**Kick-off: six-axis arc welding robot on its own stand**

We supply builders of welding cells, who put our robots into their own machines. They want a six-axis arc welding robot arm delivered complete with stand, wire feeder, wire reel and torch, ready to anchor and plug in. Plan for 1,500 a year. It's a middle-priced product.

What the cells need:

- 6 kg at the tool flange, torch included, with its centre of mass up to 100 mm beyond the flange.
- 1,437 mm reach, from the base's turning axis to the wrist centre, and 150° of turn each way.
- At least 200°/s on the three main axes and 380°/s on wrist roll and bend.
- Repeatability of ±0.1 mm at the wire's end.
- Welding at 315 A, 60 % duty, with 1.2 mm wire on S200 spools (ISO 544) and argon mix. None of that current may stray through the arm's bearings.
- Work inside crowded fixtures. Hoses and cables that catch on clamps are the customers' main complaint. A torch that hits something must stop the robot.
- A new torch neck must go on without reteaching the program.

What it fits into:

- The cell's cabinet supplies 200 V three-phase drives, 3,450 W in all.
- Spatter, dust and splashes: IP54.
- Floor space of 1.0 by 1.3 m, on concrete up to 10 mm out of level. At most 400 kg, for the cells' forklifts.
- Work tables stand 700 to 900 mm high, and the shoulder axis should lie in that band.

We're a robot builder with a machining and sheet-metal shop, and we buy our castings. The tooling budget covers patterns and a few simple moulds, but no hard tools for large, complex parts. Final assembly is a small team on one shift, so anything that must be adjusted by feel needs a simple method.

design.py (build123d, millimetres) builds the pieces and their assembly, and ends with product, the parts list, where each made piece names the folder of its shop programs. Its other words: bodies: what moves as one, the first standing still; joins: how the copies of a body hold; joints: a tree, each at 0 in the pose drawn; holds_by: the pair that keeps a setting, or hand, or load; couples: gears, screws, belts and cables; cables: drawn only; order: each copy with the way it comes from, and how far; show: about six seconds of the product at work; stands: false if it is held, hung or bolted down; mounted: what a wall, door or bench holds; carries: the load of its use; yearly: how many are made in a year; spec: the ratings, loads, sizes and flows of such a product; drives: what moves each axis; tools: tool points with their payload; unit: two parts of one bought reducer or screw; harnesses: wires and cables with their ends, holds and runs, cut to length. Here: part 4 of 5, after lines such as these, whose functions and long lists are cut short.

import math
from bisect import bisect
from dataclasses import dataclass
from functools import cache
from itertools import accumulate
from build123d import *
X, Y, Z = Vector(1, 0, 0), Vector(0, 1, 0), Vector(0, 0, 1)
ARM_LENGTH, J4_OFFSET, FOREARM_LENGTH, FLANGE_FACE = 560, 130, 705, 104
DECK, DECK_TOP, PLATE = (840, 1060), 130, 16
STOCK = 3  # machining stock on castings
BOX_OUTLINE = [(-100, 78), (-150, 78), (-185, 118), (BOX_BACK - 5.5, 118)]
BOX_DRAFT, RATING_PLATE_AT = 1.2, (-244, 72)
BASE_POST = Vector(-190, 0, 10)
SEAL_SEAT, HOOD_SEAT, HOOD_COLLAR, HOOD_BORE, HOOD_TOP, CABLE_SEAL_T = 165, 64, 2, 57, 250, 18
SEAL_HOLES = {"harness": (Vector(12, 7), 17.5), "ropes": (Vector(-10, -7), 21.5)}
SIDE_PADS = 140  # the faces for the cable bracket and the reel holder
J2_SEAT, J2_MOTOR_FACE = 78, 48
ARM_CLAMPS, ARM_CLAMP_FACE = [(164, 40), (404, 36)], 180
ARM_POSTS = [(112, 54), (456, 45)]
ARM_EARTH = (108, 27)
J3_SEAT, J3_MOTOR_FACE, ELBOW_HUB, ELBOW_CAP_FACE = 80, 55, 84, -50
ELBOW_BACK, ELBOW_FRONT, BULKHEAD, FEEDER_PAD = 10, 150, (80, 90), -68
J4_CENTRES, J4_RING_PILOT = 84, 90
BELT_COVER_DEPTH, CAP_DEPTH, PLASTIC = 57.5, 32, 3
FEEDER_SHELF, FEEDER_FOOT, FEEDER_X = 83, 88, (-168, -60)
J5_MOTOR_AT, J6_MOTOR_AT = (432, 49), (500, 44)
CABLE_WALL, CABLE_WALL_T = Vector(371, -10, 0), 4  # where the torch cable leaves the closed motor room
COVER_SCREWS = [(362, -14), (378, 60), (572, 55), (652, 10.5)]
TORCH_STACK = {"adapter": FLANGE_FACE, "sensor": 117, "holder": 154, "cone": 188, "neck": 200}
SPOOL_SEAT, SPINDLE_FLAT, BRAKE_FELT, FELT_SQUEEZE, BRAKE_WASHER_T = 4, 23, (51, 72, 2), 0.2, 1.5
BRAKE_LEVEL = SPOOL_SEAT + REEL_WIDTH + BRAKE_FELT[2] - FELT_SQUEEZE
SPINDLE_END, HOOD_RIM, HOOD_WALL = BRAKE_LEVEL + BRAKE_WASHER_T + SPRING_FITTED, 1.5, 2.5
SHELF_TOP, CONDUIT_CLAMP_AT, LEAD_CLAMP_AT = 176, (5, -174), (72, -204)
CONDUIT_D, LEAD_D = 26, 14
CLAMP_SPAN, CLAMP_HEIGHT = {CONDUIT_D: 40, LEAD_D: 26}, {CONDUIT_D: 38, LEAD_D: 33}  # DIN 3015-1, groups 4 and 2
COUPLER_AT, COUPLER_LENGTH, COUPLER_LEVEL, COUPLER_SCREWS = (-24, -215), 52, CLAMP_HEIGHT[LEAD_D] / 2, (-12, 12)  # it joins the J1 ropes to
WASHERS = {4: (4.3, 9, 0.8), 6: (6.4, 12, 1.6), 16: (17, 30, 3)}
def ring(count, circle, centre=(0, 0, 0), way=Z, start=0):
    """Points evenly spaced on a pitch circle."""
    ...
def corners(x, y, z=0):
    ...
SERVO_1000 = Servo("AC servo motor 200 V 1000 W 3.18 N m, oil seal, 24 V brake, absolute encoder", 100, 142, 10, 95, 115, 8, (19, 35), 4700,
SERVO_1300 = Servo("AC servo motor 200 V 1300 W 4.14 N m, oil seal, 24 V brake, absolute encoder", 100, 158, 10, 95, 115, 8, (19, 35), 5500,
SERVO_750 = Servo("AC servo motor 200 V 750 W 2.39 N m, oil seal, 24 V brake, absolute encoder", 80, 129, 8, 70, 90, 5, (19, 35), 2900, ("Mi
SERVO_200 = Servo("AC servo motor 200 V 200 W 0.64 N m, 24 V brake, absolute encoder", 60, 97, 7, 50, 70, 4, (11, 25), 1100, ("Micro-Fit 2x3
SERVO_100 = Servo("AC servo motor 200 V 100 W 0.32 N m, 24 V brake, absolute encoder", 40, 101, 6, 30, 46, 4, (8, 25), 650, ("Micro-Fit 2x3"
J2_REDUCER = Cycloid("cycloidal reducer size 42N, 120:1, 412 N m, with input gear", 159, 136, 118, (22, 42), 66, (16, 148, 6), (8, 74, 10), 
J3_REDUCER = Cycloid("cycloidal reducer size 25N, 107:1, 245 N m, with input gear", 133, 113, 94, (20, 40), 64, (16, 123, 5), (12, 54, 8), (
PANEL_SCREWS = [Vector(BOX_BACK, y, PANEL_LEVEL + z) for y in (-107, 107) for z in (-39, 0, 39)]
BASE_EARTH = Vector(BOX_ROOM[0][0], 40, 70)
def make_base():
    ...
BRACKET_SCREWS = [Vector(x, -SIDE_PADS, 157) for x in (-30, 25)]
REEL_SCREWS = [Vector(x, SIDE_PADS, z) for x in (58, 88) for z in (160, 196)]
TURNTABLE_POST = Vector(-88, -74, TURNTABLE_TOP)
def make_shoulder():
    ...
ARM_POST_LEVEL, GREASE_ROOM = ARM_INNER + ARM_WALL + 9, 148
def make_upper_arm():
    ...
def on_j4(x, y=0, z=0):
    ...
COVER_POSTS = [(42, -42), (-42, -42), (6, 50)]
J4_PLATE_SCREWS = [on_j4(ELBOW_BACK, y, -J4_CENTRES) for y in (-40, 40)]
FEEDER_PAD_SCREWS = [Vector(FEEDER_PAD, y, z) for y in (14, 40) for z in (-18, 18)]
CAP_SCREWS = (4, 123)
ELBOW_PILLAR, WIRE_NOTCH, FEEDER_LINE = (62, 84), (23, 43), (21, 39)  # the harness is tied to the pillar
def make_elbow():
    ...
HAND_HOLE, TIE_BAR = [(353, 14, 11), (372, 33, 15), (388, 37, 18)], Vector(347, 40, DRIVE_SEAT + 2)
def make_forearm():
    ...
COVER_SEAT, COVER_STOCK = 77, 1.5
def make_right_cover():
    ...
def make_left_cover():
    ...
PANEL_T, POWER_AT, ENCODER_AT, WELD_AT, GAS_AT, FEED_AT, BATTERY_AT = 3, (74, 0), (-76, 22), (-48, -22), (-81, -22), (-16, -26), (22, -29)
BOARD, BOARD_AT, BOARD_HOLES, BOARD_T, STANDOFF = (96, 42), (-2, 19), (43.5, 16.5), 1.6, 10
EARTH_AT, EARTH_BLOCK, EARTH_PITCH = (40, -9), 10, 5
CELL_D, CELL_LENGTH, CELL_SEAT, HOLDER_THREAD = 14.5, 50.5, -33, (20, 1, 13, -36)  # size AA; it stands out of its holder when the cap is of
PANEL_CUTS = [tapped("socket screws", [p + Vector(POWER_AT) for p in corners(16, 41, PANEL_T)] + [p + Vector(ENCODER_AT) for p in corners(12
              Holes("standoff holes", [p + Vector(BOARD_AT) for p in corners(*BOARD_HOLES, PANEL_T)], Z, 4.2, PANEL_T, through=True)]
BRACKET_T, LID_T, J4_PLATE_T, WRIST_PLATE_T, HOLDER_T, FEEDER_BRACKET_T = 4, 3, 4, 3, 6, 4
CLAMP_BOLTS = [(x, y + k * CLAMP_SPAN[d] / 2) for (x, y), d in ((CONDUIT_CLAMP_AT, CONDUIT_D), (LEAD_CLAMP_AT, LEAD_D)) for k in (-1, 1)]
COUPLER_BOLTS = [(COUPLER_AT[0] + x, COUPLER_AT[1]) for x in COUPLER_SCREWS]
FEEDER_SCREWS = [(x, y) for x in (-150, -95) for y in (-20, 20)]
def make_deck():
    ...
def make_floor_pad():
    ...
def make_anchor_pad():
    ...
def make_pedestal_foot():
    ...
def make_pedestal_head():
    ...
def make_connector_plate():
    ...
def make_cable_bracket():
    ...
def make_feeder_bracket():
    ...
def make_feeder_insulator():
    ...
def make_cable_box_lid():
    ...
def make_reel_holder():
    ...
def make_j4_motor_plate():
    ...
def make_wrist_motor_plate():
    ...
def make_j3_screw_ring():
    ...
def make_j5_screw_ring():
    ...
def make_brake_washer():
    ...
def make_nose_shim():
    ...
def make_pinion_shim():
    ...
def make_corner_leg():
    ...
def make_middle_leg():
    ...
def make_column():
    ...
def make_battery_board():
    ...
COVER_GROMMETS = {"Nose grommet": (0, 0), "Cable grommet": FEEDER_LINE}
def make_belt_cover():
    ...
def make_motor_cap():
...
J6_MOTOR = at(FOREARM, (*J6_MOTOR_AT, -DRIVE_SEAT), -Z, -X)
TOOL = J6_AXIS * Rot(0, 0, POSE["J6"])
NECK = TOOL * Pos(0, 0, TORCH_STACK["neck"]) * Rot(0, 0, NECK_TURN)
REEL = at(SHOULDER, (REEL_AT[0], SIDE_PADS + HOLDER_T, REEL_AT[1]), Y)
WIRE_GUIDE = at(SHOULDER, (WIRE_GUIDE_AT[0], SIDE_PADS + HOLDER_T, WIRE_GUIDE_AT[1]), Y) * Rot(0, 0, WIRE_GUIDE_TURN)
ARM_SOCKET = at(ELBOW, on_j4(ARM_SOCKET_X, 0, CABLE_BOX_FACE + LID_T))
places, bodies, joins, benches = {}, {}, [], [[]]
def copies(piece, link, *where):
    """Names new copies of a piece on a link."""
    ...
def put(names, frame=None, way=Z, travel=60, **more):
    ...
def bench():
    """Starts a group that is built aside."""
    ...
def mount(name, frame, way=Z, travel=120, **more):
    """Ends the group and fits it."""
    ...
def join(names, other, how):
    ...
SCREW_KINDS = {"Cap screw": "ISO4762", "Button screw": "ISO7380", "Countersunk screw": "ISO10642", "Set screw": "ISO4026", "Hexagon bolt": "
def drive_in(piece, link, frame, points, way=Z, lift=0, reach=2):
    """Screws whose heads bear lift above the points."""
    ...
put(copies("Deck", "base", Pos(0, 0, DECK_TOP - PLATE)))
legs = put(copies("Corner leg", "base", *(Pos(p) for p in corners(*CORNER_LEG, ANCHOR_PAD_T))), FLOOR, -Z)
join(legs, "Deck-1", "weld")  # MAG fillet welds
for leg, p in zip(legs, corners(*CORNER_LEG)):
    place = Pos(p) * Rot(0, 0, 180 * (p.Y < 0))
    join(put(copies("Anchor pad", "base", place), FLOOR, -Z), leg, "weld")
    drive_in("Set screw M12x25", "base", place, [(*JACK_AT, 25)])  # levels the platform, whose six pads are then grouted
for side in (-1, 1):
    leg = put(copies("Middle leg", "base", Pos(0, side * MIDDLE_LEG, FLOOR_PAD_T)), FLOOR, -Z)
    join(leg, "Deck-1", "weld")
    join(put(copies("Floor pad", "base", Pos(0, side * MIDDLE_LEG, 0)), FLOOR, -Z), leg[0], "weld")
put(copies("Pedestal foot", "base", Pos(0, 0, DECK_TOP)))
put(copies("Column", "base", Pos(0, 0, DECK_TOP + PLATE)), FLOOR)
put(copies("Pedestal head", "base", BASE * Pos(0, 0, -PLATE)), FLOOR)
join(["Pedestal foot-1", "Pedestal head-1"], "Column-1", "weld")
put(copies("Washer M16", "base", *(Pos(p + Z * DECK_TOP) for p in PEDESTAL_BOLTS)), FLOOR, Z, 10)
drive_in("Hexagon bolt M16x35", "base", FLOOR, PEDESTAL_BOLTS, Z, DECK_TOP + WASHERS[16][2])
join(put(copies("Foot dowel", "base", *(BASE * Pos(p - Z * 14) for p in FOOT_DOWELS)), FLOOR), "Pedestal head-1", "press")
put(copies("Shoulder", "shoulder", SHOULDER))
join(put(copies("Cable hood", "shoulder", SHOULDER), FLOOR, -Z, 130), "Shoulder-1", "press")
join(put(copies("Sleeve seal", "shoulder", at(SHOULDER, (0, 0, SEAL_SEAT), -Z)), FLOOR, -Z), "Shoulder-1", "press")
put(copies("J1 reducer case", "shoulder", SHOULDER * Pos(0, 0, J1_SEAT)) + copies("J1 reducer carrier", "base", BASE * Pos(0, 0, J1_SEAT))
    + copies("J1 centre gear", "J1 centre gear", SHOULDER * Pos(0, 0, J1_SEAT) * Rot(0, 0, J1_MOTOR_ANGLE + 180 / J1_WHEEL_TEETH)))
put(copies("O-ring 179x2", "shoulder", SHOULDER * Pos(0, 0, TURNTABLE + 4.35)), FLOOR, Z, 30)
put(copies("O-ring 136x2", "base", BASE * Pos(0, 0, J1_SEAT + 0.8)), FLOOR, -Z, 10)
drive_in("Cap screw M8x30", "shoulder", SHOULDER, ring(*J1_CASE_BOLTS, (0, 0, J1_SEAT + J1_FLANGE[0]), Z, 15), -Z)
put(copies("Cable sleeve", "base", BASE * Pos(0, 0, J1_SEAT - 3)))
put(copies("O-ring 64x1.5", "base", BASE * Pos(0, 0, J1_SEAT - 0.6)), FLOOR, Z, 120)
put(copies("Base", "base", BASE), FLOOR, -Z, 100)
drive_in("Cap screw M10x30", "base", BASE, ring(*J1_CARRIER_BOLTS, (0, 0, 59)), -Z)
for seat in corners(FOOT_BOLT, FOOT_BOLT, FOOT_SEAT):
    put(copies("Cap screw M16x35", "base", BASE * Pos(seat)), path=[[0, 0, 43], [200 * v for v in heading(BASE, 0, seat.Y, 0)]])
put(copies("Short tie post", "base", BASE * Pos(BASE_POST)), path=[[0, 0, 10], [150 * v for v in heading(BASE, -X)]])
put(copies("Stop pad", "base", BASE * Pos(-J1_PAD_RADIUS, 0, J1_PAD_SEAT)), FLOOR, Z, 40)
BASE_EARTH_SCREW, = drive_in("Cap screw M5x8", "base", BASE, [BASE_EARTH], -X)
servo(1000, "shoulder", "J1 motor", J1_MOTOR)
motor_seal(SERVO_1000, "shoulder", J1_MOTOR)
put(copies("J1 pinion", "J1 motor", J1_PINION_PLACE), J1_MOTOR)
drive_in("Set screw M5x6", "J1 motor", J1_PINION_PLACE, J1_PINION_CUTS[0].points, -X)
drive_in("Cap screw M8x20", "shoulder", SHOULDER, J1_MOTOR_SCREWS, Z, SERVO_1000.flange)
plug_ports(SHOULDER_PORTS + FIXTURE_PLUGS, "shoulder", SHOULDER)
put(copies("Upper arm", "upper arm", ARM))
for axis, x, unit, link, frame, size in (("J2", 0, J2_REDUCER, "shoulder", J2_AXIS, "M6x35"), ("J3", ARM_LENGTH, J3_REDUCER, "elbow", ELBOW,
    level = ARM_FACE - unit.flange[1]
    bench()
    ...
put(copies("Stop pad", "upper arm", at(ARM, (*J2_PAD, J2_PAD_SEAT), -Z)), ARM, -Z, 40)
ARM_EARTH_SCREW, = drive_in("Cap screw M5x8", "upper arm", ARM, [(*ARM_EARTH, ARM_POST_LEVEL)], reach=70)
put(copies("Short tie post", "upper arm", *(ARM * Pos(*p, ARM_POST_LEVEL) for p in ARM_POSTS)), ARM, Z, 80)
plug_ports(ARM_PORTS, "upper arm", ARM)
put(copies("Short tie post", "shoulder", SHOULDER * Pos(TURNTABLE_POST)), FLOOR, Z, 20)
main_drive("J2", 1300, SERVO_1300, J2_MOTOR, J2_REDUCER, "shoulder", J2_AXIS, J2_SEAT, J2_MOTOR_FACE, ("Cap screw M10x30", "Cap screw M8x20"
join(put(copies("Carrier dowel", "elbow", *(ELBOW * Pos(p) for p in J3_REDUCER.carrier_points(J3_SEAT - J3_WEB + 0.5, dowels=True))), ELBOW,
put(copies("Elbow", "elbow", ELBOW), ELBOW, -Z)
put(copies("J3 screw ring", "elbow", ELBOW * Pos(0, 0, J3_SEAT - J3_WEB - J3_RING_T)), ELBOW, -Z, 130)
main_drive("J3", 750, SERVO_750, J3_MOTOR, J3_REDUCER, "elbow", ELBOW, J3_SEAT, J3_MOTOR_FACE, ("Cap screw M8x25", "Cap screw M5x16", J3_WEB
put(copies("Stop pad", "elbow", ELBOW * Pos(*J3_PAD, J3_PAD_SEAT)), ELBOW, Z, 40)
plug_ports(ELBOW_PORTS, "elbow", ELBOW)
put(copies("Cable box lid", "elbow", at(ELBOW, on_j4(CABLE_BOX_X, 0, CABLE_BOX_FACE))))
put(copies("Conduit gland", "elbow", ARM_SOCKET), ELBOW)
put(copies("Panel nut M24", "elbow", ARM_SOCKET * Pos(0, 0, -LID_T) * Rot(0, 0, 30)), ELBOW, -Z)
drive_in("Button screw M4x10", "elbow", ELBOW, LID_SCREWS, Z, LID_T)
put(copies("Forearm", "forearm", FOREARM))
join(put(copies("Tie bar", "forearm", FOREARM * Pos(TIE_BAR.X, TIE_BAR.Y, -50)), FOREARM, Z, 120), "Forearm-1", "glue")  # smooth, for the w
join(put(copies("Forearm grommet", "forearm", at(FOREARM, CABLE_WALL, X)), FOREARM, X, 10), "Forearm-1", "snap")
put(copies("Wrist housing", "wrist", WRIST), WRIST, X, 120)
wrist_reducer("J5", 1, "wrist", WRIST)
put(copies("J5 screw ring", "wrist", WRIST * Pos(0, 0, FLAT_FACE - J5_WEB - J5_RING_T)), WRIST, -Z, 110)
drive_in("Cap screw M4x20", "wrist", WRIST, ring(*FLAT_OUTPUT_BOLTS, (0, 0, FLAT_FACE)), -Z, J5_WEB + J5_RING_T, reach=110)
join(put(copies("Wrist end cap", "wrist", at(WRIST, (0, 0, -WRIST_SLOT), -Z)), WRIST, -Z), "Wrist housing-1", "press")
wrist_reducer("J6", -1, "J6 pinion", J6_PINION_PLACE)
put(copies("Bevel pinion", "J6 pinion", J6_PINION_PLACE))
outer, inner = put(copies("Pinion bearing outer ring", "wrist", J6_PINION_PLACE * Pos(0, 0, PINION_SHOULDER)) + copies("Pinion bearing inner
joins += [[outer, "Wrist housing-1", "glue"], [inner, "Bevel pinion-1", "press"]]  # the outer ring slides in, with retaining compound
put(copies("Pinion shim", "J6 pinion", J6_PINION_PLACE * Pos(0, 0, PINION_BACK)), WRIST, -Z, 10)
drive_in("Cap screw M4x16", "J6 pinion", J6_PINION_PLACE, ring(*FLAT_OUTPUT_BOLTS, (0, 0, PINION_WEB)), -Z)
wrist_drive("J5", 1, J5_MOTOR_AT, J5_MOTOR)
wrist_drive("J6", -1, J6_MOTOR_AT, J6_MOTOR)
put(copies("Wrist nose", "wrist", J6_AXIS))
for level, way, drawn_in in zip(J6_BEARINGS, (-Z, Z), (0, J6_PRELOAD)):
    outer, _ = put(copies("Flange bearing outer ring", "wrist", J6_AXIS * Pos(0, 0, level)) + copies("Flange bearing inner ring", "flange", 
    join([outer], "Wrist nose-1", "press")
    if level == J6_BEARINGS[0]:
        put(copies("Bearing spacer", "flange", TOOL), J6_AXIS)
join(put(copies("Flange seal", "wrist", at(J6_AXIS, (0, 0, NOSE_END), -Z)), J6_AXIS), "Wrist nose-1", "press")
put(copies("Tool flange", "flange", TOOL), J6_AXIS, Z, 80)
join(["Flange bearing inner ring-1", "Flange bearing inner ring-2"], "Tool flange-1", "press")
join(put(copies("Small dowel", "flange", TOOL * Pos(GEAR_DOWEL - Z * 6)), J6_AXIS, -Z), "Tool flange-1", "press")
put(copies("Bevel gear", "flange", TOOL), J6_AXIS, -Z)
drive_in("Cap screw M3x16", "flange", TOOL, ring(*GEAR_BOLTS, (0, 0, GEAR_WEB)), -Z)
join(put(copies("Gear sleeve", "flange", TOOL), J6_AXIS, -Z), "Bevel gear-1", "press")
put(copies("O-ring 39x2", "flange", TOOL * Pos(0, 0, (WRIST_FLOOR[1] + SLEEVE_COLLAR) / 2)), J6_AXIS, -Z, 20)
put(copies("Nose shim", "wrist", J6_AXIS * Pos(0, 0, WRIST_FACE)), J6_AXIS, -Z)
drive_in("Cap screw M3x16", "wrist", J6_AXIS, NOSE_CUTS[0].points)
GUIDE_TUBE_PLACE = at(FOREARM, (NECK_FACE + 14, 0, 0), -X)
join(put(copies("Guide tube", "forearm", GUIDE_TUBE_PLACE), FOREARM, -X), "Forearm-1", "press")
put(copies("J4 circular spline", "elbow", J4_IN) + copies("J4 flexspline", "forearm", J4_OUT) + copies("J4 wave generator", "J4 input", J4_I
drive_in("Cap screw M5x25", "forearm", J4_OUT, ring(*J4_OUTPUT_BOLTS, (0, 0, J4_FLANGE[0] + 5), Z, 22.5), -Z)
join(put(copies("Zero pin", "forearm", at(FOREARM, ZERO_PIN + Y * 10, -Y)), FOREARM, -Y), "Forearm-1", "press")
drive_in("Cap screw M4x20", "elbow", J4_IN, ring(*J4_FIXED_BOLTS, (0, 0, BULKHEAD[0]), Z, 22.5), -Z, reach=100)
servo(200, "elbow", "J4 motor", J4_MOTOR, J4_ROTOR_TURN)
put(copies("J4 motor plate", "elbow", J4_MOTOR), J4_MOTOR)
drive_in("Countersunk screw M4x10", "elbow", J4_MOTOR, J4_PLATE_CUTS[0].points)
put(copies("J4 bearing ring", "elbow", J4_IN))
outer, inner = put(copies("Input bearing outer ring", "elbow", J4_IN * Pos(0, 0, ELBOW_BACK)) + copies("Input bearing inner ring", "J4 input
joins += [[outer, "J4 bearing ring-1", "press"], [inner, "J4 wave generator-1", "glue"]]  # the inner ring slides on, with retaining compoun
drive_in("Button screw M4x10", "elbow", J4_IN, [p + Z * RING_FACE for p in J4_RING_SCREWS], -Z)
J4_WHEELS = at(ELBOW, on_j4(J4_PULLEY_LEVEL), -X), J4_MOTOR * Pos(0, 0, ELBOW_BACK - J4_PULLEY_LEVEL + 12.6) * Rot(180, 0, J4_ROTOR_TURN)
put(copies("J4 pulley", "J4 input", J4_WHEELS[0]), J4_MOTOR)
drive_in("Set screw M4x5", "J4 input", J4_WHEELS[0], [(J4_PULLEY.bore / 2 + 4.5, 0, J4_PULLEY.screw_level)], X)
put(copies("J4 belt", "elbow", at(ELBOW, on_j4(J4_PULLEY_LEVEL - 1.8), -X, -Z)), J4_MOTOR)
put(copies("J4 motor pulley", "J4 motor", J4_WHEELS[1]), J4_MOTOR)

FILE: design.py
drive_in("Set screw M4x5", "J4 motor", J4_WHEELS[1], [(J4_MOTOR_PULLEY.bore / 2 + 4.5, 0, J4_MOTOR_PULLEY.screw_level)], X, reach=80)
drive_in("Button screw M4x10", "elbow", ELBOW, J4_PLATE_SCREWS, -X, J4_PLATE_T)
join(put(copies("Guide mouth", "forearm", GUIDE_TUBE_PLACE), ELBOW, -X, 20), "Guide tube-1", "press")
put(copies("Cover post", "elbow", *(at(ELBOW, on_j4(ELBOW_BACK, *p), -X) for p in COVER_POSTS)), ELBOW, -X, 20)

# Cable seal, cable bracket and connector plate
join(put(copies("Cable seal", "shoulder", SHOULDER * Pos(0, 0, HOOD_TOP)), FLOOR, Z, 100), "Cable hood-1", "press")
put(copies("Cable bracket", "shoulder", SHOULDER * Pos(0, 0, SHELF_TOP - BRACKET_T)), SHOULDER, -Y)
drive_in("Cap screw M6x14", "shoulder", SHOULDER, BRACKET_SCREWS, -Y, BRACKET_T)
COUPLER = SHOULDER * Pos(*COUPLER_AT, SHELF_TOP)
put(copies("Lead coupler", "shoulder", COUPLER), FLOOR, Z, 20)
drive_in("Cap screw M5x8", "shoulder", SHOULDER, [(*p, SHELF_TOP - BRACKET_T) for p in COUPLER_BOLTS], -Z)
BOX_SIDE = at(BASE, (RATING_PLATE_AT[0], BOX_OUTLINE[-1][1], -STOCK), Y) * Rot(BOX_DRAFT, 0, 0)
join(put(copies("Rating plate", "base", BOX_SIDE * Pos(0, -RATING_PLATE_AT[1] - STOCK, 0)), BASE, Y, 10), "Base-1", "glue")
bench()
put(copies("Connector plate", "base", PANEL))
join(put(copies("Board standoff", "base", *(at(PANEL, p, -Z) for p in PANEL_CUTS[1].points)), PANEL), "Connector plate-1", "press")  # self-clinching, drawn without their heads
put(copies("Power socket", "base", PANEL * Pos(*POWER_AT, PANEL_T)) + copies("Encoder socket", "base", PANEL * Pos(*ENCODER_AT, PANEL_T)), PANEL)
drive_in("Cap screw M3x8", "base", PANEL, PANEL_CUTS[0].points[:4], Z, 4)
drive_in("Cap screw M3x6", "base", PANEL, PANEL_CUTS[0].points[4:], Z, 3)
put(copies("Earth block", "base", PANEL * Pos(*EARTH_AT, 0)), PANEL, -Z)  # on bare metal
drive_in("Cap screw M5x25", "base", PANEL, [(*EARTH_AT, 0)], -Z, EARTH_BLOCK)
put(copies("Earth nut", "base", PANEL * Pos(*EARTH_AT, PANEL_T)), PANEL)
for piece, where, size in (("Welding socket", WELD_AT, 24), ("Gas inlet", GAS_AT, 14), ("Feeder socket", FEED_AT, 16), ("Battery holder", BATTERY_AT, HOLDER_THREAD[0])):
    put(copies(piece, "base", PANEL * Pos(*where, PANEL_T)), PANEL)
    put(copies(f"Panel nut M{size}", "base", PANEL * Pos(*where, 0)), PANEL, -Z)
put(copies("Battery board", "base", BOARD_PLACE), BOARD_PLACE)
drive_in("Cap screw M3x8", "base", BOARD_PLACE, corners(*BOARD_HOLES, BOARD_T))
CELL_PLACE = PANEL * Pos(*BATTERY_AT, PANEL_T)
put(copies("Encoder battery", "base", CELL_PLACE), PANEL)
bench()
put(copies("Battery cap", "base", CELL_PLACE))
join(put(copies("Cell contact", "base", CELL_PLACE), PANEL, -Z, 25), "Battery cap-1", "press")
mount("battery cap", PANEL, Z, 40)
mount("connector plate", PANEL)
drive_in("Button screw M5x10", "base", BASE, PANEL_SCREWS, -X, PANEL_T)
POWER_JOINT = PANEL * Pos(*POWER_AT, PANEL_T + 28)
put(copies("Power plug", "base", POWER_JOINT), PANEL)
for place in (POWER_JOINT, POWER_JOINT * Rot(0, 0, 180)):
    lever, = put(copies("Locking lever", "base", place), place, Y, 20)
    joins += [[lever, "Power plug-1", "snap"], [lever, "Power socket-1", "snap"]]
CLAMPS = [("Conduit clamp", CONDUIT_D, "shoulder", SHOULDER * Pos(*CONDUIT_CLAMP_AT, SHELF_TOP)), ("Lead clamp", LEAD_D, "shoulder", SHOULDER * Pos(*LEAD_CLAMP_AT, SHELF_TOP)),
          *(("Lead clamp", LEAD_D, "upper arm", ARM * Pos(*p, ARM_CLAMP_FACE)) for p in ARM_CLAMPS)]
for piece, d, link, place in CLAMPS:
    put(copies(piece, link, place), place, Z, 20)
    drive_in(f"Cap screw M6x{45 if link == 'upper arm' else 50}", link, place, [(0, k * CLAMP_SPAN[d] / 2, CLAMP_HEIGHT[d]) for k in (-1, 1)])
put(copies("Lock nut", "shoulder", *(at(SHOULDER, (*p, SHELF_TOP - BRACKET_T), -Z) for p in CLAMP_BOLTS)), FLOOR, -Z, 18)

# Covers
for piece, side in (("Right cover", 1), ("Left cover", -1)):
    put(copies(piece, "forearm", FOREARM), FOREARM, Z * side)
    drive_in("Cap screw M4x20", "forearm", FOREARM, [(*p, side * COVER_SEAT) for p in COVER_SCREWS], Z * side)
put(copies("Motor cap", "elbow", at(ELBOW, (0, 0, ELBOW_CAP_FACE), -Z)), ELBOW, -Z)
drive_in("Button screw M4x10", "elbow", ELBOW, ring(*CAP_SCREWS, (0, 0, ELBOW_CAP_FACE), Z, 20), -Z, PLASTIC)
bench()
put(copies("Belt cover", "elbow", at(ELBOW, on_j4(ELBOW_BACK), -X, -Y)))
for piece, where in COVER_GROMMETS.items():
    join(put(copies(piece, "elbow", at(ELBOW, on_j4(ELBOW_BACK - BELT_COVER_DEPTH, *where), -X)), ELBOW, -X, 10), "Belt cover-1", "snap")
mount("belt cover", ELBOW, -X, 60)
drive_in("Button screw M4x10", "elbow", ELBOW, [on_j4(ELBOW_BACK, *p) for p in COVER_POSTS], -X, BELT_COVER_DEPTH)


def cable_end(pin, link, place, seals, cover, cover_seat):
    """Makes up one end of the torch cable on its pin: hose ferrule, crimp ring, insulating cover and O-rings."""
    for piece in ("Hose ferrule", "Crimp ring"):
        join(put(copies(piece, link, place), place, -Z, 30), pin, "crimp")
    join(put(copies(cover, link, place), place, -Z, 40), cover_seat, "press")
    for groove in seals:
        put(copies("O-ring 11.5x1.5", link, place * Pos(0, 0, groove.start + groove.width / 2)), place, Z, 25)


# Wire feeder
put(copies("Feeder bracket", "elbow", at(ELBOW, (0, FEEDER_SHELF - FEEDER_BRACKET_T, 0), Y)), ELBOW, -X)
drive_in("Cap screw M6x12", "elbow", ELBOW, FEEDER_PAD_SCREWS, -X, FEEDER_BRACKET_T)
put(copies("Feeder insulator", "elbow", at(ELBOW, (0, FEEDER_SHELF, 0), Y)), ELBOW, Y)
bench()
put(copies("Feeder frame", "elbow", ELBOW) + copies("Feeder terminal boot", "elbow", ELBOW) + copies("Feeder motor", "elbow", at(ELBOW, on_j4(-122, -5, -28), -Z))
    + copies("Feed rolls", "elbow", ELBOW))
FEEDER_PIN_PLACE, TORCH_PIN_PLACE = at(ELBOW, on_j4(FEEDER_NOSE), -X, -Y), TOOL * Pos(0, 0, BODY_BACK - END_PLAY / 2)
bench()
put(copies("Feeder pin", "elbow", FEEDER_PIN_PLACE))
cable_end("Feeder pin-1", "elbow", FEEDER_PIN_PLACE, FEEDER_SEALS, "Terminal sleeve", "Feeder pin-1")
for piece, level in (("O-ring 5x1.5", FEEDER_PIN_END - 1), ("Liner nipple", FEEDER_PIN_END)):
    put(copies(piece, "elbow", FEEDER_PIN_PLACE * Pos(0, 0, level)), FEEDER_PIN_PLACE, Z, 65)
mount("feeder pin", FEEDER_PIN_PLACE, -Z, 40)
drive_in("Set screw M6x12", "elbow", ELBOW, [FEEDER_CLAMP])
mount("feeder", ELBOW, -X, 200)
put(copies("Feeder knob", "elbow", at(ELBOW, FEEDER_KNOB, Y)), ELBOW, Y)
# The feeder is live: plate and bushes keep the welding current out of the arm's bearings.
FEEDER_SEATS = [Vector(x, FEEDER_SHELF - FEEDER_BRACKET_T - 2, z) for x, z in FEEDER_SCREWS]
for piece in ("Insulating bush", "Washer M6"):
    put(copies(piece, "elbow", *(at(ELBOW, p, -Y) for p in FEEDER_SEATS)), ELBOW, -Y, 10)
drive_in("Cap screw M6x20", "elbow", ELBOW, FEEDER_SEATS, -Y, WASHERS[6][2])

# Wire reel
bench()
put(copies("Reel holder", "shoulder", at(SHOULDER, (0, SIDE_PADS + HOLDER_T, 0), -Y)))
put(copies("Reel spindle", "shoulder", REEL) + copies("Wire guide", "shoulder", WIRE_GUIDE), REEL)
drive_in("Cap screw M10x20", "shoulder", REEL, [(0, 0, -HOLDER_T)], -Z)
drive_in("Cap screw M8x16", "shoulder", WIRE_GUIDE, [(0, 0, -HOLDER_T)], -Z)
mount("reel holder", REEL)
drive_in("Cap screw M8x20", "shoulder", SHOULDER, REEL_SCREWS, Y, HOLDER_T)
put(copies("Spool", "reel", REEL * Pos(0, 0, SPOOL_SEAT)) + copies("Welding wire", "reel", REEL * Pos(0, 0, SPOOL_SEAT)), REEL, Z, 90)
bench()
put(copies("Brake washer", "shoulder", REEL * Pos(0, 0, BRAKE_LEVEL)))
join(put(copies("Brake felt", "shoulder", REEL * Pos(0, 0, BRAKE_LEVEL - BRAKE_FELT[2])), REEL, -Z, 10), "Brake washer-1", "glue")
mount("brake pad", REEL, Z, 30)
put(copies("Brake spring", "shoulder", REEL * Pos(0, 0, BRAKE_LEVEL + BRAKE_WASHER_T)), REEL, Z, 30)
put(copies("Reel hood", "shoulder", REEL * Pos(0, 0, HOOD_RIM)), REEL, Z, 90)
put(copies("Hood washer", "shoulder", REEL * Pos(0, 0, SPINDLE_END + HOOD_WALL)), REEL)
drive_in("Cap screw M8x16", "shoulder", REEL, [(0, 0, SPINDLE_END + HOOD_WALL)], Z, 2)

# Torch
join(put(copies("Flange dowel", "flange", TOOL * Pos(TOOL_DOWEL - Z * 5)), TOOL), "Tool flange-1", "press")
bench()
put(copies("Torch adapter", "flange", TOOL))
put(copies("Thread bush", "flange", *(TOOL * Pos(p) for p in ADAPTER_CUTS[2].points)), TOOL, Z, 12)
mount("insulating flange", TOOL, Z, 60)
put(copies("Washer M4", "flange", *(TOOL * Pos(p) for p in ADAPTER_CUTS[0].points)), TOOL, Z, 12)
drive_in("Cap screw M4x12", "flange", TOOL, ADAPTER_CUTS[0].points, Z, WASHERS[4][2])
put(copies("Shock sensor", "flange", TOOL), TOOL)
drive_in("Cap screw M4x16", "flange", TOOL, ring(*SENSOR_BOLTS, (0, 0, SENSOR_SEAT), Z, 30), reach=44)
put(copies("Torch holder", "flange", TOOL), TOOL)
drive_in("Cap screw M4x20", "flange", TOOL, HOLDER_CUTS[0].points, reach=40)
join(put(copies("Small dowel", "flange", TOOL * Pos(CONE_DOWEL - Z * 6)), TOOL), "Torch holder-1", "press")
NOZZLE_PLACE = NECK * NECK_END
bench()
put(copies("Neck conductor", "flange", NECK))
put(copies("Neck sleeve", "flange", NECK), in_place="threaded")
put(copies("Neck cover", "flange", NECK), in_place="threaded")
bench()
put(copies("Torch neck", "flange", NECK))
join(put(copies("Torch cone", "flange", TOOL), TOOL, -Z), "Torch neck-1", "solder")  # silver brazed by flame
mount("jacket", TOOL, -Z, 250)
join(["Torch neck-1", "Neck conductor-1"], "Neck sleeve-1", "crimp")  # swaged in the jig that sets the tool point
put(copies("Neck washer", "flange", TOOL), TOOL, -Z)
put(copies("Torch body", "flange", TOOL), TOOL, -Z)
for piece, level in (("Nozzle bush", 0), ("Tip holder", 0), ("Gas diffuser", DIFFUSER_SEAT), ("Contact tip", TIP_SEAT), ("Gas nozzle", 0)):
    put(copies(piece, "flange", NOZZLE_PLACE * Pos(0, 0, level)), NOZZLE_PLACE, Z, 80)
bench()
put(copies("Torch pin", "swivel", TORCH_PIN_PLACE))
put(copies("Union nut", "flange", TOOL), TOOL, -Z, 50)
cable_end("Torch pin-1", "swivel", TORCH_PIN_PLACE, [SWIVEL_SEAL], "Swivel boot", "Crimp ring-2")
join(put(copies("Contact band", "swivel", TORCH_PIN_PLACE), TOOL, Z, 20), "Torch pin-1", "snap")
mount("swivel", TOOL, -Z, 40)  # its nut is tightened in the open, with the cable drawn out through the holder
mount("torch", TOOL)
drive_in("Cap screw M4x16", "flange", TOOL, CONE_CUTS[0].points, reach=50)


# ================================================================ wiring
# The controller's cabinet and the welding source are left out; all rails come in at the connector plate.
# Breakers and fuses sit in those two.
#   protective earth  by Power socket's earth contact to Earth block; from there a core each to the six motors, the base and the upper arm
#   200 V, 3 phases   six servo amplifiers, by Power socket; 5.2, 6.8, 4, 1.5, 1.1 and 1.1 A for J1 to J6, three times that at peak
#                     J2 on 40 A contacts, J1 and J3 on 16 A, the rest on 10 A
#   24 V, 2.9 A       six brake outputs, by Power socket; the stop circuit in the cabinet cuts amplifiers and brakes
#   5 V, 0.45 A       encoder supply and six serial pairs, by Encoder socket and Battery board, in twisted pairs whose screens run through every plug
#   3.6 V, 0.2 mA     Encoder battery, by Battery board, to the encoders' turn counters
#   24 V, 3.6 A       feeder motor and gas valve from the welding source, by Feeder socket; the shock sensor's contact returns there
#   31 V, 350 A       welding current (315 A at 60 % duty, 244 A r.m.s.), by Welding socket, Lead coupler, feeder, torch cable and swivel; it returns through the work
def end(piece, by, frame, where, out, **more):
    return {"on": piece, "by": by, "at": point(frame, where), "out": heading(frame, out), **more}


def hold(frame, where, along, **how):
    return {**how, "at": point(frame, where), "along": heading(frame, along)}


def via(frame, *points):
    return [point(frame, p) for p in points]


# axis: motor, copy that has the sockets, place, ways out of the power and encoder plugs, wire size, amps of motor and brake
MOTORS = {1: (SERVO_1000, "Motor 1000 W {}-1", J1_MOTOR, (Y, Y), 18, 5.2, 0.8), 2: (SERVO_1300, "Motor 1300 W {}-1", J2_MOTOR, (X, X), 16, 6.8, 0.8),
          3: (SERVO_750, "Motor 750 W {}-1", J3_MOTOR, (X, X), 18, 4, 0.4), 4: (SERVO_200, "Motor 200 W {}-1", J4_MOTOR, (Z, -Y), 24, 1.5, 0.3),
          5: (SERVO_100, "Motor 100 W {}-1", J5_MOTOR, (X, X), 24, 1.1, 0.3), 6: (SERVO_100, "Motor 100 W {}-2", J6_MOTOR, (Z, -Y), 24, 1.1, 0.3)}
WELD_AMPS = 244
motor_ends, wrist_ends, motor_wires, wrist_wires, encoder_cables, wrist_cables, supply_cores = {}, {}, [], [], [], [], []
for n, (motor, copy, place, ways, gauge, amps, brake_amps) in MOTORS.items():
    for name, plug, socket, way in zip((f"m{n}", f"e{n}"), motor.plugs, motor.sockets, ways):
        mouth = socket + way * abs(way.dot(Vector(motor.socket))) / 2
        (wrist_ends if n > 4 else motor_ends)[name] = end(copy.format("stator" if socket.Z > motor.stator_end else "brake"), plug, place, mouth, way, row=heading(place, Y if way.Z else Z),
                                                          keyed="numbered sleeves", fitted_in_place=n in (3, 4), **({"after": "@J4 motor"} if n == 4 else {}))
    motor_ends[f"b{n}"] = {"board": "Battery board-1", "ref": f"J{n}", "keyed": "numbered sleeves"}
    cores = [("U", gauge, "red", amps), ("V", gauge, "white", amps), ("W", gauge, "black", amps), ("PE", gauge, "green-yellow", 0),
             ("BRAKE+", 24, "yellow", brake_amps), ("BRAKE-", 24, "blue", brake_amps)]
    for pin, (core, size, colour, load) in enumerate(cores, 1):
        net, source = ("PE", f"earths.{n}") if core == "PE" else (f"{core}{n}", f"power.{len(supply_cores) + 1}")
        wire, inline = f"AWG{size} PTFE {colour}", f"motors.{6 * (n - 5) + pin}"
        motor_wires.append([net, source, inline if n > 4 else f"m{n}.{pin}", wire, load])
        if n > 4:
            wrist_wires.append([net, inline, f"m{n}.{pin}", wire, load])
        if core != "PE":
            supply_cores.append((net, f"{colour} {1.5 if size < 24 else 0.5} mm2", load))
    cores = [("+5V", "red", 0.07), ("GND", "black", 0.07), ("VBAT", "orange", 0), ("GND", "brown", 0), (f"PS{n}+", "blue", 0), (f"PS{n}-", "violet", 0), ("SHIELD", "grey", 0)]
    stops = [(f"b{n}", 0), *[("encoders", 7 * (n - 5))] * (n > 4), (f"e{n}", 0)]
    for cables, (a, first_a), (b, first_b) in zip((encoder_cables, wrist_cables), stops, stops[1:]):
        cables.append({"kind": "6x0.08 screened twisted-pair robot cable with drain wire", "d": 3.2, "from": a, "to": b,
                       "cores": [[net, str(first_a + pin), str(first_b + pin), colour, load] for pin, (net, colour, load) in enumerate(cores, 1)]})
supply_cores.append(("PE", "green-yellow 2.5 mm2", 0))
POWER_PLUG, EARTH_WIRE = f"heavy-duty {len(supply_cores)}", "AWG14 PTFE green-yellow"
ENCODER_LINES = [("+5V", "red", 0.45), ("GND", "black", 0.45), *((f"PS{n}{sign}", colour, 0) for n in MOTORS for sign, colour in (("+", "blue"), ("-", "violet"))), ("SHIELD", "grey", 0)]
FEEDER_CORES = [("FEED+", "red", 3.3), ("FEED-", "black", 3.3), ("VALVE+", "yellow", 0.3), ("VALVE-", "blue", 0.3), ("SHOCK1", "white", 0.01), ("SHOCK2", "brown", 0.01)]
CONDUIT = "conduit 19"


def earth_terminals(first, count=1):
    """Terminals of the earth block, counted from its stud; each takes one wire."""
    middle = EARTH_AT[0] - 10 - EARTH_PITCH * (first + (count - 1) / 2)
    return end("Earth block-1", "spring", PANEL, (middle, EARTH_AT[1], -EARTH_BLOCK), -Z, row=heading(PANEL, -X), pitch=EARTH_PITCH)


def sealed(hole):
    """Where a bundle, blocked with sealant under a shrink collar, is gripped by the seal over J1."""
    return hold(SHOULDER, SEAL_HOLES[hole][0] + Z * (HOOD_TOP - CABLE_SEAL_T / 2), Z, by="Cable seal-1", after="Cable seal-1")


def wrist_plugs(way, mate, **more):
    """One side of the two plug pairs under the belt cover, at which the forearm parts from the robot."""
    return {name: {"by": plug, "body": "elbow", "at": point(ELBOW, on_j4(x, -45, 0)), "out": heading(ELBOW, way), "row": heading(ELBOW, Y), "mates": f"{mate}.{name}", "after": "Cover post-3", **more}
            for name, plug, x in (("motors", "Micro-Fit 2x6", -23), ("encoders", "Micro-Fit 2x7", -35))}


panel_harness = {
    "name": "Encoder socket", "after": "Encoder battery-1",
    "ends": {"socket": end("Connector plate-1", "M23 17", PANEL, (*ENCODER_AT, PANEL_T - 12), -Z, drawn="Encoder socket-1"), "board": {"board": "Battery board-1", "ref": "J7"}},
    "runs": [{"via": ["socket", 65, "board"], "cover": "twisted"}],
    "wires": [[net, f"socket.{pin}", f"board.{pin}", "AWG24 PTFE " + colour, load] for pin, (net, colour, load) in enumerate(ENCODER_LINES, 1)],
}
battery_lead = {
    "name": "Battery", "after": "Encoder battery-1",
    "ends": {"cell": end("Battery holder-1", "lead", PANEL, (*BATTERY_AT, PANEL_T + HOLDER_THREAD[3]), -Z), "board": {"board": "Battery board-1", "ref": "J8"}},
    "runs": [["cell", 75, "board"]],
    "wires": [["CELL1", "cell.1", "board.1", "AWG24 red", 0.001], ["GND", "cell.2", "board.2", "AWG24 black", 0.001]],
}
robot_harness = {
    "name": "Robot", "after": "@cable box lid",
    "ends": {**motor_ends, **wrist_plugs(Z, "Wrist", fitted_in_place=True),
             "power": end("Connector plate-1", POWER_PLUG, PANEL, (*POWER_AT, PANEL_T - 12), -Z, drawn="Power socket-1", amps=10),
             "earth": earth_terminals(0), "earths": earth_terminals(2, 7),
             "arm earth": end(ARM_EARTH_SCREW, "ring M5", ARM, (*ARM_EARTH, ARM_POST_LEVEL), X, row=heading(ARM, Z)),
             "gas": end("Gas inlet-1", "fitting", PANEL, (*GAS_AT, PANEL_T - 18), -Z),
             "control": end("Feeder socket-1", "solder", PANEL, (*FEED_AT, PANEL_T - 18), -Z),
             "feeder": end("Feeder terminal boot-1", "fitting", ELBOW, FEEDER_PLUG, X, after="@feeder", fitted_in_place=True)},
    "holds": {"box": hold(BASE, BASE_POST + Vector(0, 14.5, 30), (1, 0, -0.3), tie="Short tie post-1"),
              "table": sealed("harness"),
              "conduit": hold(SHOULDER, (-52, -64, 250), (-0.6, -0.5, -0.6)),
              "clamp": hold(CLAMPS[0][3], (0, 0, CLAMP_HEIGHT[CONDUIT_D] / 2), X, by="Conduit clamp-1"),
              "foot": hold(ARM, (ARM_POSTS[0][0] + 2, ARM_POSTS[0][1] - 17, 150), (0.8, 0.1, -0.55), tie="Short tie post-2"),
              "head": hold(ARM, (ARM_POSTS[1][0] - 3, ARM_POSTS[1][1] - 17, 150), (0.8, -0.15, 0.6), tie="Short tie post-3"),
              "gland": hold(ARM_SOCKET, (0, 0, 18), -Z, by="Conduit gland-1"),
              "fork": hold(ELBOW, on_j4(72, 0, 64), (-1, 0, -0.25)),
              "elbow": hold(ELBOW, (ELBOW_PILLAR[0] - 9, ELBOW_PILLAR[1], 16), -Z, tie="Elbow-1"),
              "back": hold(ELBOW, on_j4(-14, COVER_POSTS[2][0] + 12, COVER_POSTS[2][1] - 3), -X, tie="Cover post-3", after="Cover post-3")},
    # The harness lies in a loop round the base's cable room, which shares J1's twist with the upright stretch.
    # The leads to the connector plate have slack for it to come 120 off the base.
    "runs": [{"via": ["power", 235, *via(BASE, (-235, -80, 70), (-222, -30, 80)), "box"], "cover": "braid"}, ["power", 76, "earth"],
             {"via": ["earths", 225, *via(BASE, (-245, -20, 62), (-245, 10, 88)), "box"], "cover": "braid"},
             *([f"b{n}", 218, *via(BASE, (-232, 62 if n % 3 == 0 else -54, 76)), "box"] for n in MOTORS), ["gas", 230, *via(BASE, (-235, 84, 50), (-240, 55, 84)), "box"], ["control", 220, *via(BASE, (-250, 20, 20), (-222, 66, 24), (-226, 50, 56)), "box"],
             {"via": ["box", 660, *via(BASE, (-100, 32, 20), (-48, 76, 14), (30, 82, 12), (82, 26, 11), (66, -20, 12), (26, -6, 30), (4, 12, 80), (0, 13, 150)), "table"], "cover": "braid"},
             {"via": ["table", 135, *via(SHOULDER, (16, 24, 290), (8, 62, 286)), "m1"], "cover": "shrink"}, ["table", 110, *via(SHOULDER, (18, 34, 300)), "e1"],
             {"via": ["table", 120, "m2"], "cover": "shrink"}, ["table", 138, "e2"],
             {"via": ["table", 160, *via(SHOULDER, (12, -12, 292), (-12, -46, 292)), "conduit"], "cover": "sleeve"},
             {"via": ["conduit", 198, *via(SHOULDER, (-84, -122, 206), (-55, -168, 195)), "clamp",
                      485, *via(SHOULDER, (101, -200, 235), (154, -225, 286), (183, -215, 353)), "foot"], "cover": CONDUIT},
             {"via": ["foot", 355, *via(ARM, (280, 45, 135)), "head"], "cover": "braid"}, ["foot", 70, *via(ARM, (146, 28, 126)), "arm earth"],
             {"via": ["head", 450, *via(ARM, (520, 25, 225)), *via(ELBOW, (70, 95, 235)), "gland"], "cover": CONDUIT},
             ["gland", 63, "fork", 87, *via(ELBOW, on_j4(48, -18, 44)), "elbow"], ["elbow", 60, "m3"], ["elbow", 70, "e3"],
             ["elbow", 116, *via(ELBOW, on_j4(32, -36, -36), on_j4(16, -14, -49)), "m4"], ["elbow", 90, "e4"],
             {"via": ["fork", 98, *via(ELBOW, on_j4(44, 16, 46), on_j4(16, 23.6, 44.4)), "back"], "cover": "braid"},
             {"via": ["back", 58, "feeder"], "cover": "shrink"},  # filled out round with sealant, so that the grommet closes on it
             ["back", 88, *via(ELBOW, on_j4(-27, -12, 36)), "motors"], ["back", 92, *via(ELBOW, on_j4(-37, -12, 36)), "encoders"]],
    "wires": [*motor_wires, ["PE", f"power.{len(supply_cores)}", "earth.1", EARTH_WIRE, 0], ["PE", "earths.7", "arm earth.1", "AWG16 PTFE green-yellow", 0]],

    "cables": [*encoder_cables, {"kind": "black PU hose 6x4", "d": 6, "from": "gas", "to": "feeder"},
               {"kind": "6x0.5 robot cable", "d": 5.8, "from": "control", "to": "feeder",
                "cores": [[net, str(pin), str(pin), colour, load] for pin, (net, colour, load) in enumerate(FEEDER_CORES, 1)]}],
}
base_earth = {
    "name": "Base earth", "after": "@cable box lid",
    "ends": {"block": earth_terminals(1), "base": end(BASE_EARTH_SCREW, "ring M5", BASE, BASE_EARTH, (0, -0.7, -0.7), row=heading(BASE, -X))},
    "runs": [["block", 290, *via(BASE, (-235, -55, 70), (-185, -30, 80)), "base"]],
    "wires": [["PE", "block.1", "base.1", EARTH_WIRE, 0]],
}
wrist_harness = {
    "name": "Wrist", "after": "Forearm grommet-1",  # laid in the bare casting; each motor is plugged as it goes in
    "ends": {**wrist_ends, **wrist_plugs(-Z, "Robot")},
    "holds": {"post": hold(ELBOW, on_j4(-30, COVER_POSTS[1][0] + 6.5, COVER_POSTS[1][1] + 6.5), (-0.4, 0.65, -0.65), tie="Cover post-2", after="Cover post-3"),
              "root": hold(FOREARM, (TIE_BAR.X + 4, TIE_BAR.Y - 10, 14), (1, 0.3, -0.45), tie="Tie bar-1")},
    "runs": [["motors", 33, "post"], ["encoders", 33, "post"],
             {"via": ["post", 450, *via(ELBOW, on_j4(-35, -8, -42), on_j4(-34, 4, -26), on_j4(-8, 2, -17), on_j4(150, 18, 0)), "root"], "cover": "spiral"},
             *({"via": ["root", *run], "cover": "sleeve"} for run in ([62, "m5"], [146, *via(FOREARM, (435, 22, 4)), "m6"])),
             ["root", 74, "e5"], ["root", 145, *via(FOREARM, (435, 22, 20)), "e6"]],
    "wires": wrist_wires,
    "cables": wrist_cables,
}
# The welding current crosses J1 in seven loose ropes, which lie in a loop like the harness. At each end they share one 70 mm2 ferrule.
welding_ropes = {
    "name": "Welding ropes", "after": "@cable box lid",
    "ends": {"socket": end("Welding socket-1", "screw", PANEL, (*WELD_AT, PANEL_T - 18), -Z), "coupler": end("Lead coupler-1", "screw", COUPLER, (-COUPLER_LENGTH / 2, 0, COUPLER_LEVEL), -X, after="Lead coupler-1")},
    "holds": {"box": hold(BASE, BASE_POST + Vector(0, -16.5, 18), (1, -0.1, 0), tie="Short tie post-1"), "table": sealed("ropes"),
              "post": hold(SHOULDER, TURNTABLE_POST + Vector(-14.5, 8, 34), (-0.4, -0.7, -0.6), tie="Short tie post-4")},
    "runs": [{"via": ["socket", 225, *via(BASE, (-248, 40, 36), (-256, -10, 52), (-246, -54, 40), (-222, -36, 24)), "box",
                      560, *via(BASE, (-100, -32, 26), (-50, -68, 26), (8, -84, 26), (48, -60, 30), (30, -26, 40), (4, -13, 70), (2, -12, 150)), "table"], "cover": "braid"},
             {"via": ["table", 205, *via(SHOULDER, (-24, -15, 288), (-64, -30, 286)), "post", 192, *via(SHOULDER, (-119, -135, 192), (-100, -198, 192)), "coupler"], "cover": "sleeve"}],
    "wires": [["WELD", "socket.1", "coupler.1", "10 mm2 silicone black", WELD_AMPS / 7] for _ in range(7)],
}
welding_lead = {
    "name": "Welding lead", "after": "Lead coupler-1",
    "ends": {"coupler": end("Lead coupler-1", "screw", COUPLER, (COUPLER_LENGTH / 2, 0, COUPLER_LEVEL), X),
             "boot": end("Feeder terminal boot-1", "screw", ELBOW, BOOT_AT + Z * BOOT_MOUTH, Z, after="@feeder")},
    "holds": {name: hold(CLAMPS[k][3], (0, 0, CLAMP_HEIGHT[LEAD_D] / 2), X, by=f"Lead clamp-{k}") for k, name in enumerate(("clamp", "foot", "head"), 1)},
    "runs": [["coupler", 70, "clamp", 415, *via(SHOULDER, (172, -226, 246), (202, -238, 366)), "foot", 242, "head", 520, *via(ARM, (490, 90, 205)), *via(ELBOW, (10, 160, 160)), "boot"]],
    "wires": [["WELD", "coupler.1", "boot.1", "70 mm2 silicone black", WELD_AMPS]],  # extra fine strands
}
torch_cable = {
    "name": "Torch cable", "after": "@belt cover",
    "ends": {"feeder": end("Feeder pin-1", "fitting", FEEDER_PIN_PLACE, (0, 0, PIN_TAIL), -Z), "torch": end("Torch pin-1", "fitting", TORCH_PIN_PLACE, (0, 0, PIN_TAIL), -Z),
             "shock": end("Feeder frame-1", "JST PH 2", ELBOW, on_j4(FEEDER_NOSE, -14.5), X, row=heading(ELBOW, Z)),
             "sensor": end("Shock sensor-1", "lead", TOOL, (14.8, 0, TORCH_STACK["sensor"]), -Z)},
    "holds": {"split": hold(ELBOW, on_j4(8), X), "fork": hold(TOOL, (0, 0, 60), Z, body="swivel")},
    "runs": [{"via": ["split", 787, *via(FOREARM, (300, -4, 0), CABLE_WALL, (450, -26, 0), (660, 15, 0)), *via(TOOL, (0, 0, 40)), "fork"], "cover": "sleeve"},
             ["split", 23, "feeder"], ["split", 60, "shock"], {"via": ["fork", 52, "torch"], "cover": "sleeve"}, ["fork", 102, *via(TOOL, (8, 12, 74), (-9, 11, 88), (7, 12, 102)), "sensor"]],
    # Five copper ropes and the sensor's pair lie loosely round the gas tube, so that the cable can twist.
    "wires": [*(["WELD", "feeder.1", "torch.1", "10 mm2 silicone black", WELD_AMPS / 5] for _ in range(5)),
              *([net, f"shock.{pin}", f"sensor.{pin}", "AWG26 silicone " + colour, load] for pin, (net, colour, load) in enumerate(FEEDER_CORES[4:], 1))],
    "cables": [{"kind": "black braided silicone gas hose 8x6 round the steel wire liner", "d": 8, "from": "feeder", "to": "torch"}],
}


def floor_cable(name, kind, d, length, plug, x, **more):
    """A cable that drops from the connector plate and leaves over the back of the deck."""
    return {"name": name, "ends": {"plug": plug, "floor": {"by": "open", "at": [x, DECK[1] / 2 + 20, DECK_TOP + d / 2 + 1], "out": [0, -1, 0]}},
            "runs": [["plug", length, "floor"]], "cables": [{"kind": kind, "d": d, "from": "plug", "to": "floor", **more}]}


harnesses = [robot_harness, wrist_harness, base_earth, panel_harness, battery_lead, welding_ropes, welding_lead, torch_cable,
             floor_cable("Motor supply", "black motor cable, 30 cores and earth", 20, 445, end("Power socket-1", POWER_PLUG, PANEL, (POWER_AT[0], -54, PANEL_T + 52), -Y, drawn="Power plug-1", amps=10), 0,
                         cores=[[net, str(pin), str(pin), colour, load] for pin, (net, colour, load) in enumerate(supply_cores, 1)]),
             floor_cable("Encoder line", "black screened encoder cable, 7 pairs and drain wire", 10, 520, end("Encoder socket-1", "M23 17", PANEL, (*ENCODER_AT, PANEL_T + 20), Z), 170),
             floor_cable("Welding supply", "black silicone welding cable 70 mm2", LEAD_D, 490, end("Welding socket-1", "mould", PANEL, (*WELD_AT, PANEL_T + 24), Z), 110),
             floor_cable("Feeder line", "black control cable, 6 cores", 8, 465, end("Feeder socket-1", "M17", PANEL, (*FEED_AT, PANEL_T + 14), Z), 60),
             floor_cable("Gas supply", "black PU hose 6x4", 6, 515, end("Gas inlet-1", "fitting", PANEL, (*GAS_AT, PANEL_T + 16), Z), 210)]


# ================================================================ product
def every(piece, shape):
    return [place * shape for place in places[piece]]


def screws(piece):
    kind, _, size = piece.rpartition(" M")
    return every(piece, screw(SCREW_KINDS[kind], *map(int, size.split("x"))))


def belt_centres(motor_at):
    return math.dist(motor_at, (FOREARM_LENGTH, 0))


if __name__ == "__main__":
    assembly = Compound(children=[
        *every("Deck", make_deck()),  # Deck
        *every("Corner leg", make_corner_leg()),  # Corner leg
        *every("Middle leg", make_middle_leg()),  # Middle leg
        *every("Floor pad", make_floor_pad()),  # Floor pad
        *every("Anchor pad", make_anchor_pad()),  # Anchor pad
        *every("Pedestal foot", make_pedestal_foot()),  # Pedestal foot
        *every("Column", make_column()),  # Column
        *every("Pedestal head", make_pedestal_head()),  # Pedestal head
        *every("Reel holder", make_reel_holder()),  # Reel holder
        *every("Cable bracket", make_cable_bracket()),  # Cable bracket
        *every("Feeder bracket", make_feeder_bracket()),  # Feeder bracket
        *every("Connector plate", make_connector_plate()),  # Connector plate
        *every("Cable box lid", make_cable_box_lid()),  # Cable box lid
        *every("J4 motor plate", make_j4_motor_plate()),  # J4 motor plate
        *every("Wrist motor plate", make_wrist_motor_plate()),  # Wrist motor plate
        *every("J3 screw ring", make_j3_screw_ring()),  # J3 screw ring
        *every("J5 screw ring", make_j5_screw_ring()),  # J5 screw ring
        *every("Brake washer", make_brake_washer()),  # Brake washer
        *every("Nose shim", make_nose_shim()),  # Nose shim
        *every("Pinion shim", make_pinion_shim()),  # Pinion shim
        *every("Base", make_base()),  # Base
        *every("Shoulder", make_shoulder()),  # Shoulder
        *every("Upper arm", make_upper_arm()),  # Upper arm
        *every("Elbow", make_elbow()),  # Elbow
        *every("Forearm", make_forearm()),  # Forearm
        *every("Right cover", make_right_cover()),  # Right cover
        *every("Left cover", make_left_cover()),  # Left cover
        *every("Belt cover", make_belt_cover()),  # Belt cover
        *every("Motor cap", make_motor_cap()),  # Motor cap
        *every("Reel hood", make_reel_hood()),  # Reel hood
        *every("Cable sleeve", make_cable_sleeve()),  # Cable sleeve
        *every("Cable hood", make_cable_hood()),  # Cable hood
        *every("Bearing spacer", make_bearing_spacer()),  # Bearing spacer
        *every("Tool flange", make_tool_flange()),  # Tool flange
        *every("J1 pinion", make_j1_pinion()),  # J1 pinion
        *every("Bevel pinion", make_bevel_pinion()),  # Bevel pinion
        *every("Bevel gear", make_bevel_gear()),  # Bevel gear
        *every("Guide tube", make_guide_tube()),  # Guide tube
        *every("Guide mouth", make_guide_mouth()),  # Guide mouth
        *every("J4 bearing ring", make_j4_bearing_ring()),  # J4 bearing ring
        *every("Reel spindle", make_reel_spindle()),  # Reel spindle
        *every("Wrist pulley", make_wrist_pulley()),  # Wrist pulley
        *every("Wrist motor pulley", make_wrist_motor_pulley()),  # Wrist motor pulley
        *every("J4 motor pulley", make_j4_motor_pulley()),  # J4 motor pulley
        *every("J4 pulley", make_j4_pulley()),  # J4 pulley
        *every("Torch adapter", make_torch_adapter()),  # Torch adapter
        *every("Torch holder", make_torch_holder()),  # Torch holder
        *every("Gear sleeve", make_gear_sleeve()),  # Gear sleeve
        *every("Wrist housing", make_wrist_housing()),  # Wrist housing
        *every("Wrist nose", make_wrist_nose()),  # Wrist nose
        *every("Feeder insulator", make_feeder_insulator()),  # Feeder insulator
        *every("Torch cone", make_torch_cone()),  # Torch cone
        *every("Neck washer", make_neck_washer()),  # Neck washer
        *every("Torch body", make_torch_body()),  # Torch body
        *every("Torch pin", make_torch_pin()),  # Torch pin
        *every("Union nut", make_union_nut()),  # Union nut
        *every("Feeder pin", make_feeder_pin()),  # Feeder pin
        *every("Tip holder", make_tip_holder()),  # Tip holder
        *every("Torch neck", make_torch_neck()),  # Torch neck
        *every("Neck conductor", make_neck_conductor()),  # Neck conductor
        *every("Gas nozzle", make_gas_nozzle()),  # Gas nozzle
        *every("Battery board", make_battery_board()),  # Battery board
        *every("Motor 1000 W stator", servo_stator(SERVO_1000)),  # Motor 1000 W stator
        *every("Motor 1000 W rotor", servo_rotor(SERVO_1000)),  # Motor 1000 W rotor
        *every("Motor 1000 W brake", servo_brake(SERVO_1000)),  # Motor 1000 W brake
        *every("Motor 1000 W encoder", servo_encoder(SERVO_1000)),  # Motor 1000 W encoder
        *every("Motor 1300 W stator", servo_stator(SERVO_1300)),  # Motor 1300 W stator
        *every("Motor 1300 W rotor", servo_rotor(SERVO_1300)),  # Motor 1300 W rotor
        *every("Motor 1300 W brake", servo_brake(SERVO_1300)),  # Motor 1300 W brake
        *every("Motor 1300 W encoder", servo_encoder(SERVO_1300)),  # Motor 1300 W encoder
        *every("Motor 750 W stator", servo_stator(SERVO_750)),  # Motor 750 W stator
        *every("Motor 750 W rotor", servo_rotor(SERVO_750)),  # Motor 750 W rotor
        *every("Motor 750 W brake", servo_brake(SERVO_750)),  # Motor 750 W brake
        *every("Motor 750 W encoder", servo_encoder(SERVO_750)),  # Motor 750 W encoder
        *every("Motor 200 W stator", servo_stator(SERVO_200)),  # Motor 200 W stator
        *every("Motor 200 W rotor", servo_rotor(SERVO_200)),  # Motor 200 W rotor
        *every("Motor 200 W brake", servo_brake(SERVO_200)),  # Motor 200 W brake
        *every("Motor 200 W encoder", servo_encoder(SERVO_200)),  # Motor 200 W encoder
        *every("Motor 100 W stator", servo_stator(SERVO_100)),  # Motor 100 W stator
        *every("Motor 100 W rotor", servo_rotor(SERVO_100)),  # Motor 100 W rotor
        *every("Motor 100 W brake", servo_brake(SERVO_100)),  # Motor 100 W brake
        *every("Motor 100 W encoder", servo_encoder(SERVO_100)),  # Motor 100 W encoder
        *every("J1 reducer case", j1_case()),  # J1 reducer case
        *every("J1 reducer carrier", j1_carrier()),  # J1 reducer carrier
        *every("J1 centre gear", j1_centre_gear()),  # J1 centre gear
        *every("J2 reducer case", cycloid_case(J2_REDUCER)),  # J2 reducer case
        *every("J2 reducer carrier", cycloid_carrier(J2_REDUCER)),  # J2 reducer carrier
        *every("J2 input gear", cycloid_input(J2_MOTOR_FACE + SERVO_1300.shaft[1] - J2_SEAT)),  # J2 input gear
        *every("J3 reducer case", cycloid_case(J3_REDUCER)),  # J3 reducer case
        *every("J3 reducer carrier", cycloid_carrier(J3_REDUCER)),  # J3 reducer carrier
        *every("J3 input gear", cycloid_input(J3_MOTOR_FACE + SERVO_750.shaft[1] - J3_SEAT)),  # J3 input gear
        *every("J4 circular spline", j4_circular_spline()),  # J4 circular spline
        *every("J4 flexspline", j4_flexspline()),  # J4 flexspline
        *every("J4 wave generator", j4_wave_generator()),  # J4 wave generator
        *every("J5 circular spline", flat_circular_spline()),  # J5 circular spline
        *every("J5 flexspline", flat_flexspline()),  # J5 flexspline
        *every("J5 wave generator", flat_wave_generator()),  # J5 wave generator
        *every("J6 circular spline", flat_circular_spline()),  # J6 circular spline
        *every("J6 flexspline", flat_flexspline()),  # J6 flexspline
        *every("J6 wave generator", flat_wave_generator()),  # J6 wave generator
        *every("J4 belt", belt(J4_MOTOR_PULLEY, J4_PULLEY, J4_CENTRES, 9)),  # J4 belt
        *every("J5 belt", belt(WRIST_MOTOR_PULLEY, WRIST_PULLEY, belt_centres(J5_MOTOR_AT), 6)),  # J5 belt
        *every("J6 belt", belt(WRIST_MOTOR_PULLEY, WRIST_PULLEY, belt_centres(J6_MOTOR_AT), 6)),  # J6 belt

        *every("Flange bearing inner ring", bearing_ring(BEARING_71810, inner=True)),  # Flange bearing inner ring
        *every("Flange bearing outer ring", bearing_ring(BEARING_71810, inner=False)),  # Flange bearing outer ring
        *every("Pinion bearing inner ring", bearing_ring(BEARING_6807, inner=True)),  # Pinion bearing inner ring
        *every("Pinion bearing outer ring", bearing_ring(BEARING_6807, inner=False)),  # Pinion bearing outer ring
        *every("Input bearing inner ring", bearing_ring(BEARING_6812, inner=True)),  # Input bearing inner ring
        *every("Input bearing outer ring", bearing_ring(BEARING_6812, inner=False)),  # Input bearing outer ring
        *every("Sleeve seal", lip_seal(55, 68, 8)),  # Sleeve seal
        *every("Cable seal", cable_seal()),  # Cable seal
        *every("Flange seal", lip_seal(54, 65, 6)),  # Flange seal
        *every("Wrist end cap", turned(band(0, 25, 0, 4, 0.3))),  # Wrist end cap
        *every("O-ring 179x2", o_ring(179, 2)),  # O-ring 179x2
        *every("O-ring 136x2", o_ring(136, 2)),  # O-ring 136x2
        *every("O-ring 64x1.5", o_ring(64, 1.5)),  # O-ring 64x1.5
        *every("O-ring 95x1", o_ring(95, 1)),  # O-ring 95x1
        *every("O-ring 133x2", o_ring(133, 2)),  # O-ring 133x2
        *every("O-ring 104x2", o_ring(104, 2)),  # O-ring 104x2
        *every("O-ring 110x2", o_ring(110, 2)),  # O-ring 110x2
        *every("O-ring 80x2", o_ring(80, 2)),  # O-ring 80x2
        *every("O-ring 70x1", o_ring(70, 1)),  # O-ring 70x1
        *every("O-ring 39x2", o_ring(39, 2)),  # O-ring 39x2
        *every("O-ring 11.5x1.5", o_ring(11.5, 1.5)),  # O-ring 11.5x1.5
        *every("O-ring 5x1.5", o_ring(5, 1.5)),  # O-ring 5x1.5
        *every("Grease plug", grease_plug()),  # Grease plug
        *every("Stop pad", bumper()),  # Stop pad
        *every("Short tie post", spacer_post(*POSTS["Short tie post"])),  # Short tie post
        *every("Cover post", spacer_post(*POSTS["Cover post"])),  # Cover post
        *every("Thread bush", thread_bush()),  # Thread bush
        *every("Washer M4", washer(*WASHERS[4])),  # Washer M4
        *every("Washer M6", washer(*WASHERS[6])),  # Washer M6
        *every("Washer M16", washer(*WASHERS[16])),  # Washer M16
        *every("Lock nut", hexagon_nut(6, 10, 5.2, collar=1.8)),  # Lock nut
        *every("Earth nut", hexagon_nut(5, 8, 4.7)),  # Earth nut
        *every("Earth block", earth_block()),  # Earth block
        *every("Insulating bush", insulating_bush()),  # Insulating bush
        *every("Nose grommet", grommet("Nose grommet")),  # Nose grommet
        *every("Cable grommet", grommet("Cable grommet")),  # Cable grommet
        *every("Forearm grommet", glide_bush()),  # Forearm grommet
        *every("Brake felt", washer(*BRAKE_FELT)),  # Brake felt
        *every("Brake spring", wave_spring()),  # Brake spring
        *every("Hood washer", washer(8.4, 24, 2)),  # Hood washer
        *every("Pulley washer", washer(3.2, 12, 1)),  # Pulley washer
        *every("Foot dowel", turned(band(0, 12, 0, 24, 1))),  # Foot dowel
        *every("Zero pin", turned(band(0, 10, 0, 28, 1))),  # Zero pin
        *every("Flange dowel", turned(band(0, 4, 0, 10, 0.4))),  # Flange dowel
        *every("Small dowel", turned(band(0, 3, 0, 12, 0.3))),  # Small dowel
        *every("Carrier dowel", turned(band(0, 8, 0, 20, 0.8))),  # Carrier dowel
        *every("Tie bar", turned(band(0, 10, 0, 100, 1))),  # Tie bar
        *every("Board standoff", turned(band(3, 4.2, 0, STANDOFF))),  # Board standoff
        *every("Conduit clamp", cable_clamp(CONDUIT_D)),  # Conduit clamp
        *every("Lead clamp", cable_clamp(LEAD_D)),  # Lead clamp
        *every("Power socket", power_socket()),  # Power socket
        *every("Power plug", power_plug()),  # Power plug
        *every("Locking lever", locking_lever()),  # Locking lever
        *every("Encoder socket", encoder_socket()),  # Encoder socket
        *every("Welding socket", bulkhead(24, 32, 18, 24)),  # Welding socket
        *every("Gas inlet", bulkhead(14, 19, 18, 16, bore=4)),  # Gas inlet
        *every("Feeder socket", bulkhead(16, 21, 18, 14)),  # Feeder socket
        *every("Conduit gland", conduit_gland()),  # Conduit gland
        *every("Panel nut M24", panel_nut(24)),  # Panel nut M24
        *every("Panel nut M20", panel_nut(20)),  # Panel nut M20
        *every("Panel nut M16", panel_nut(16)),  # Panel nut M16
        *every("Panel nut M14", panel_nut(14)),  # Panel nut M14
        *every("Battery holder", battery_holder()),  # Battery holder
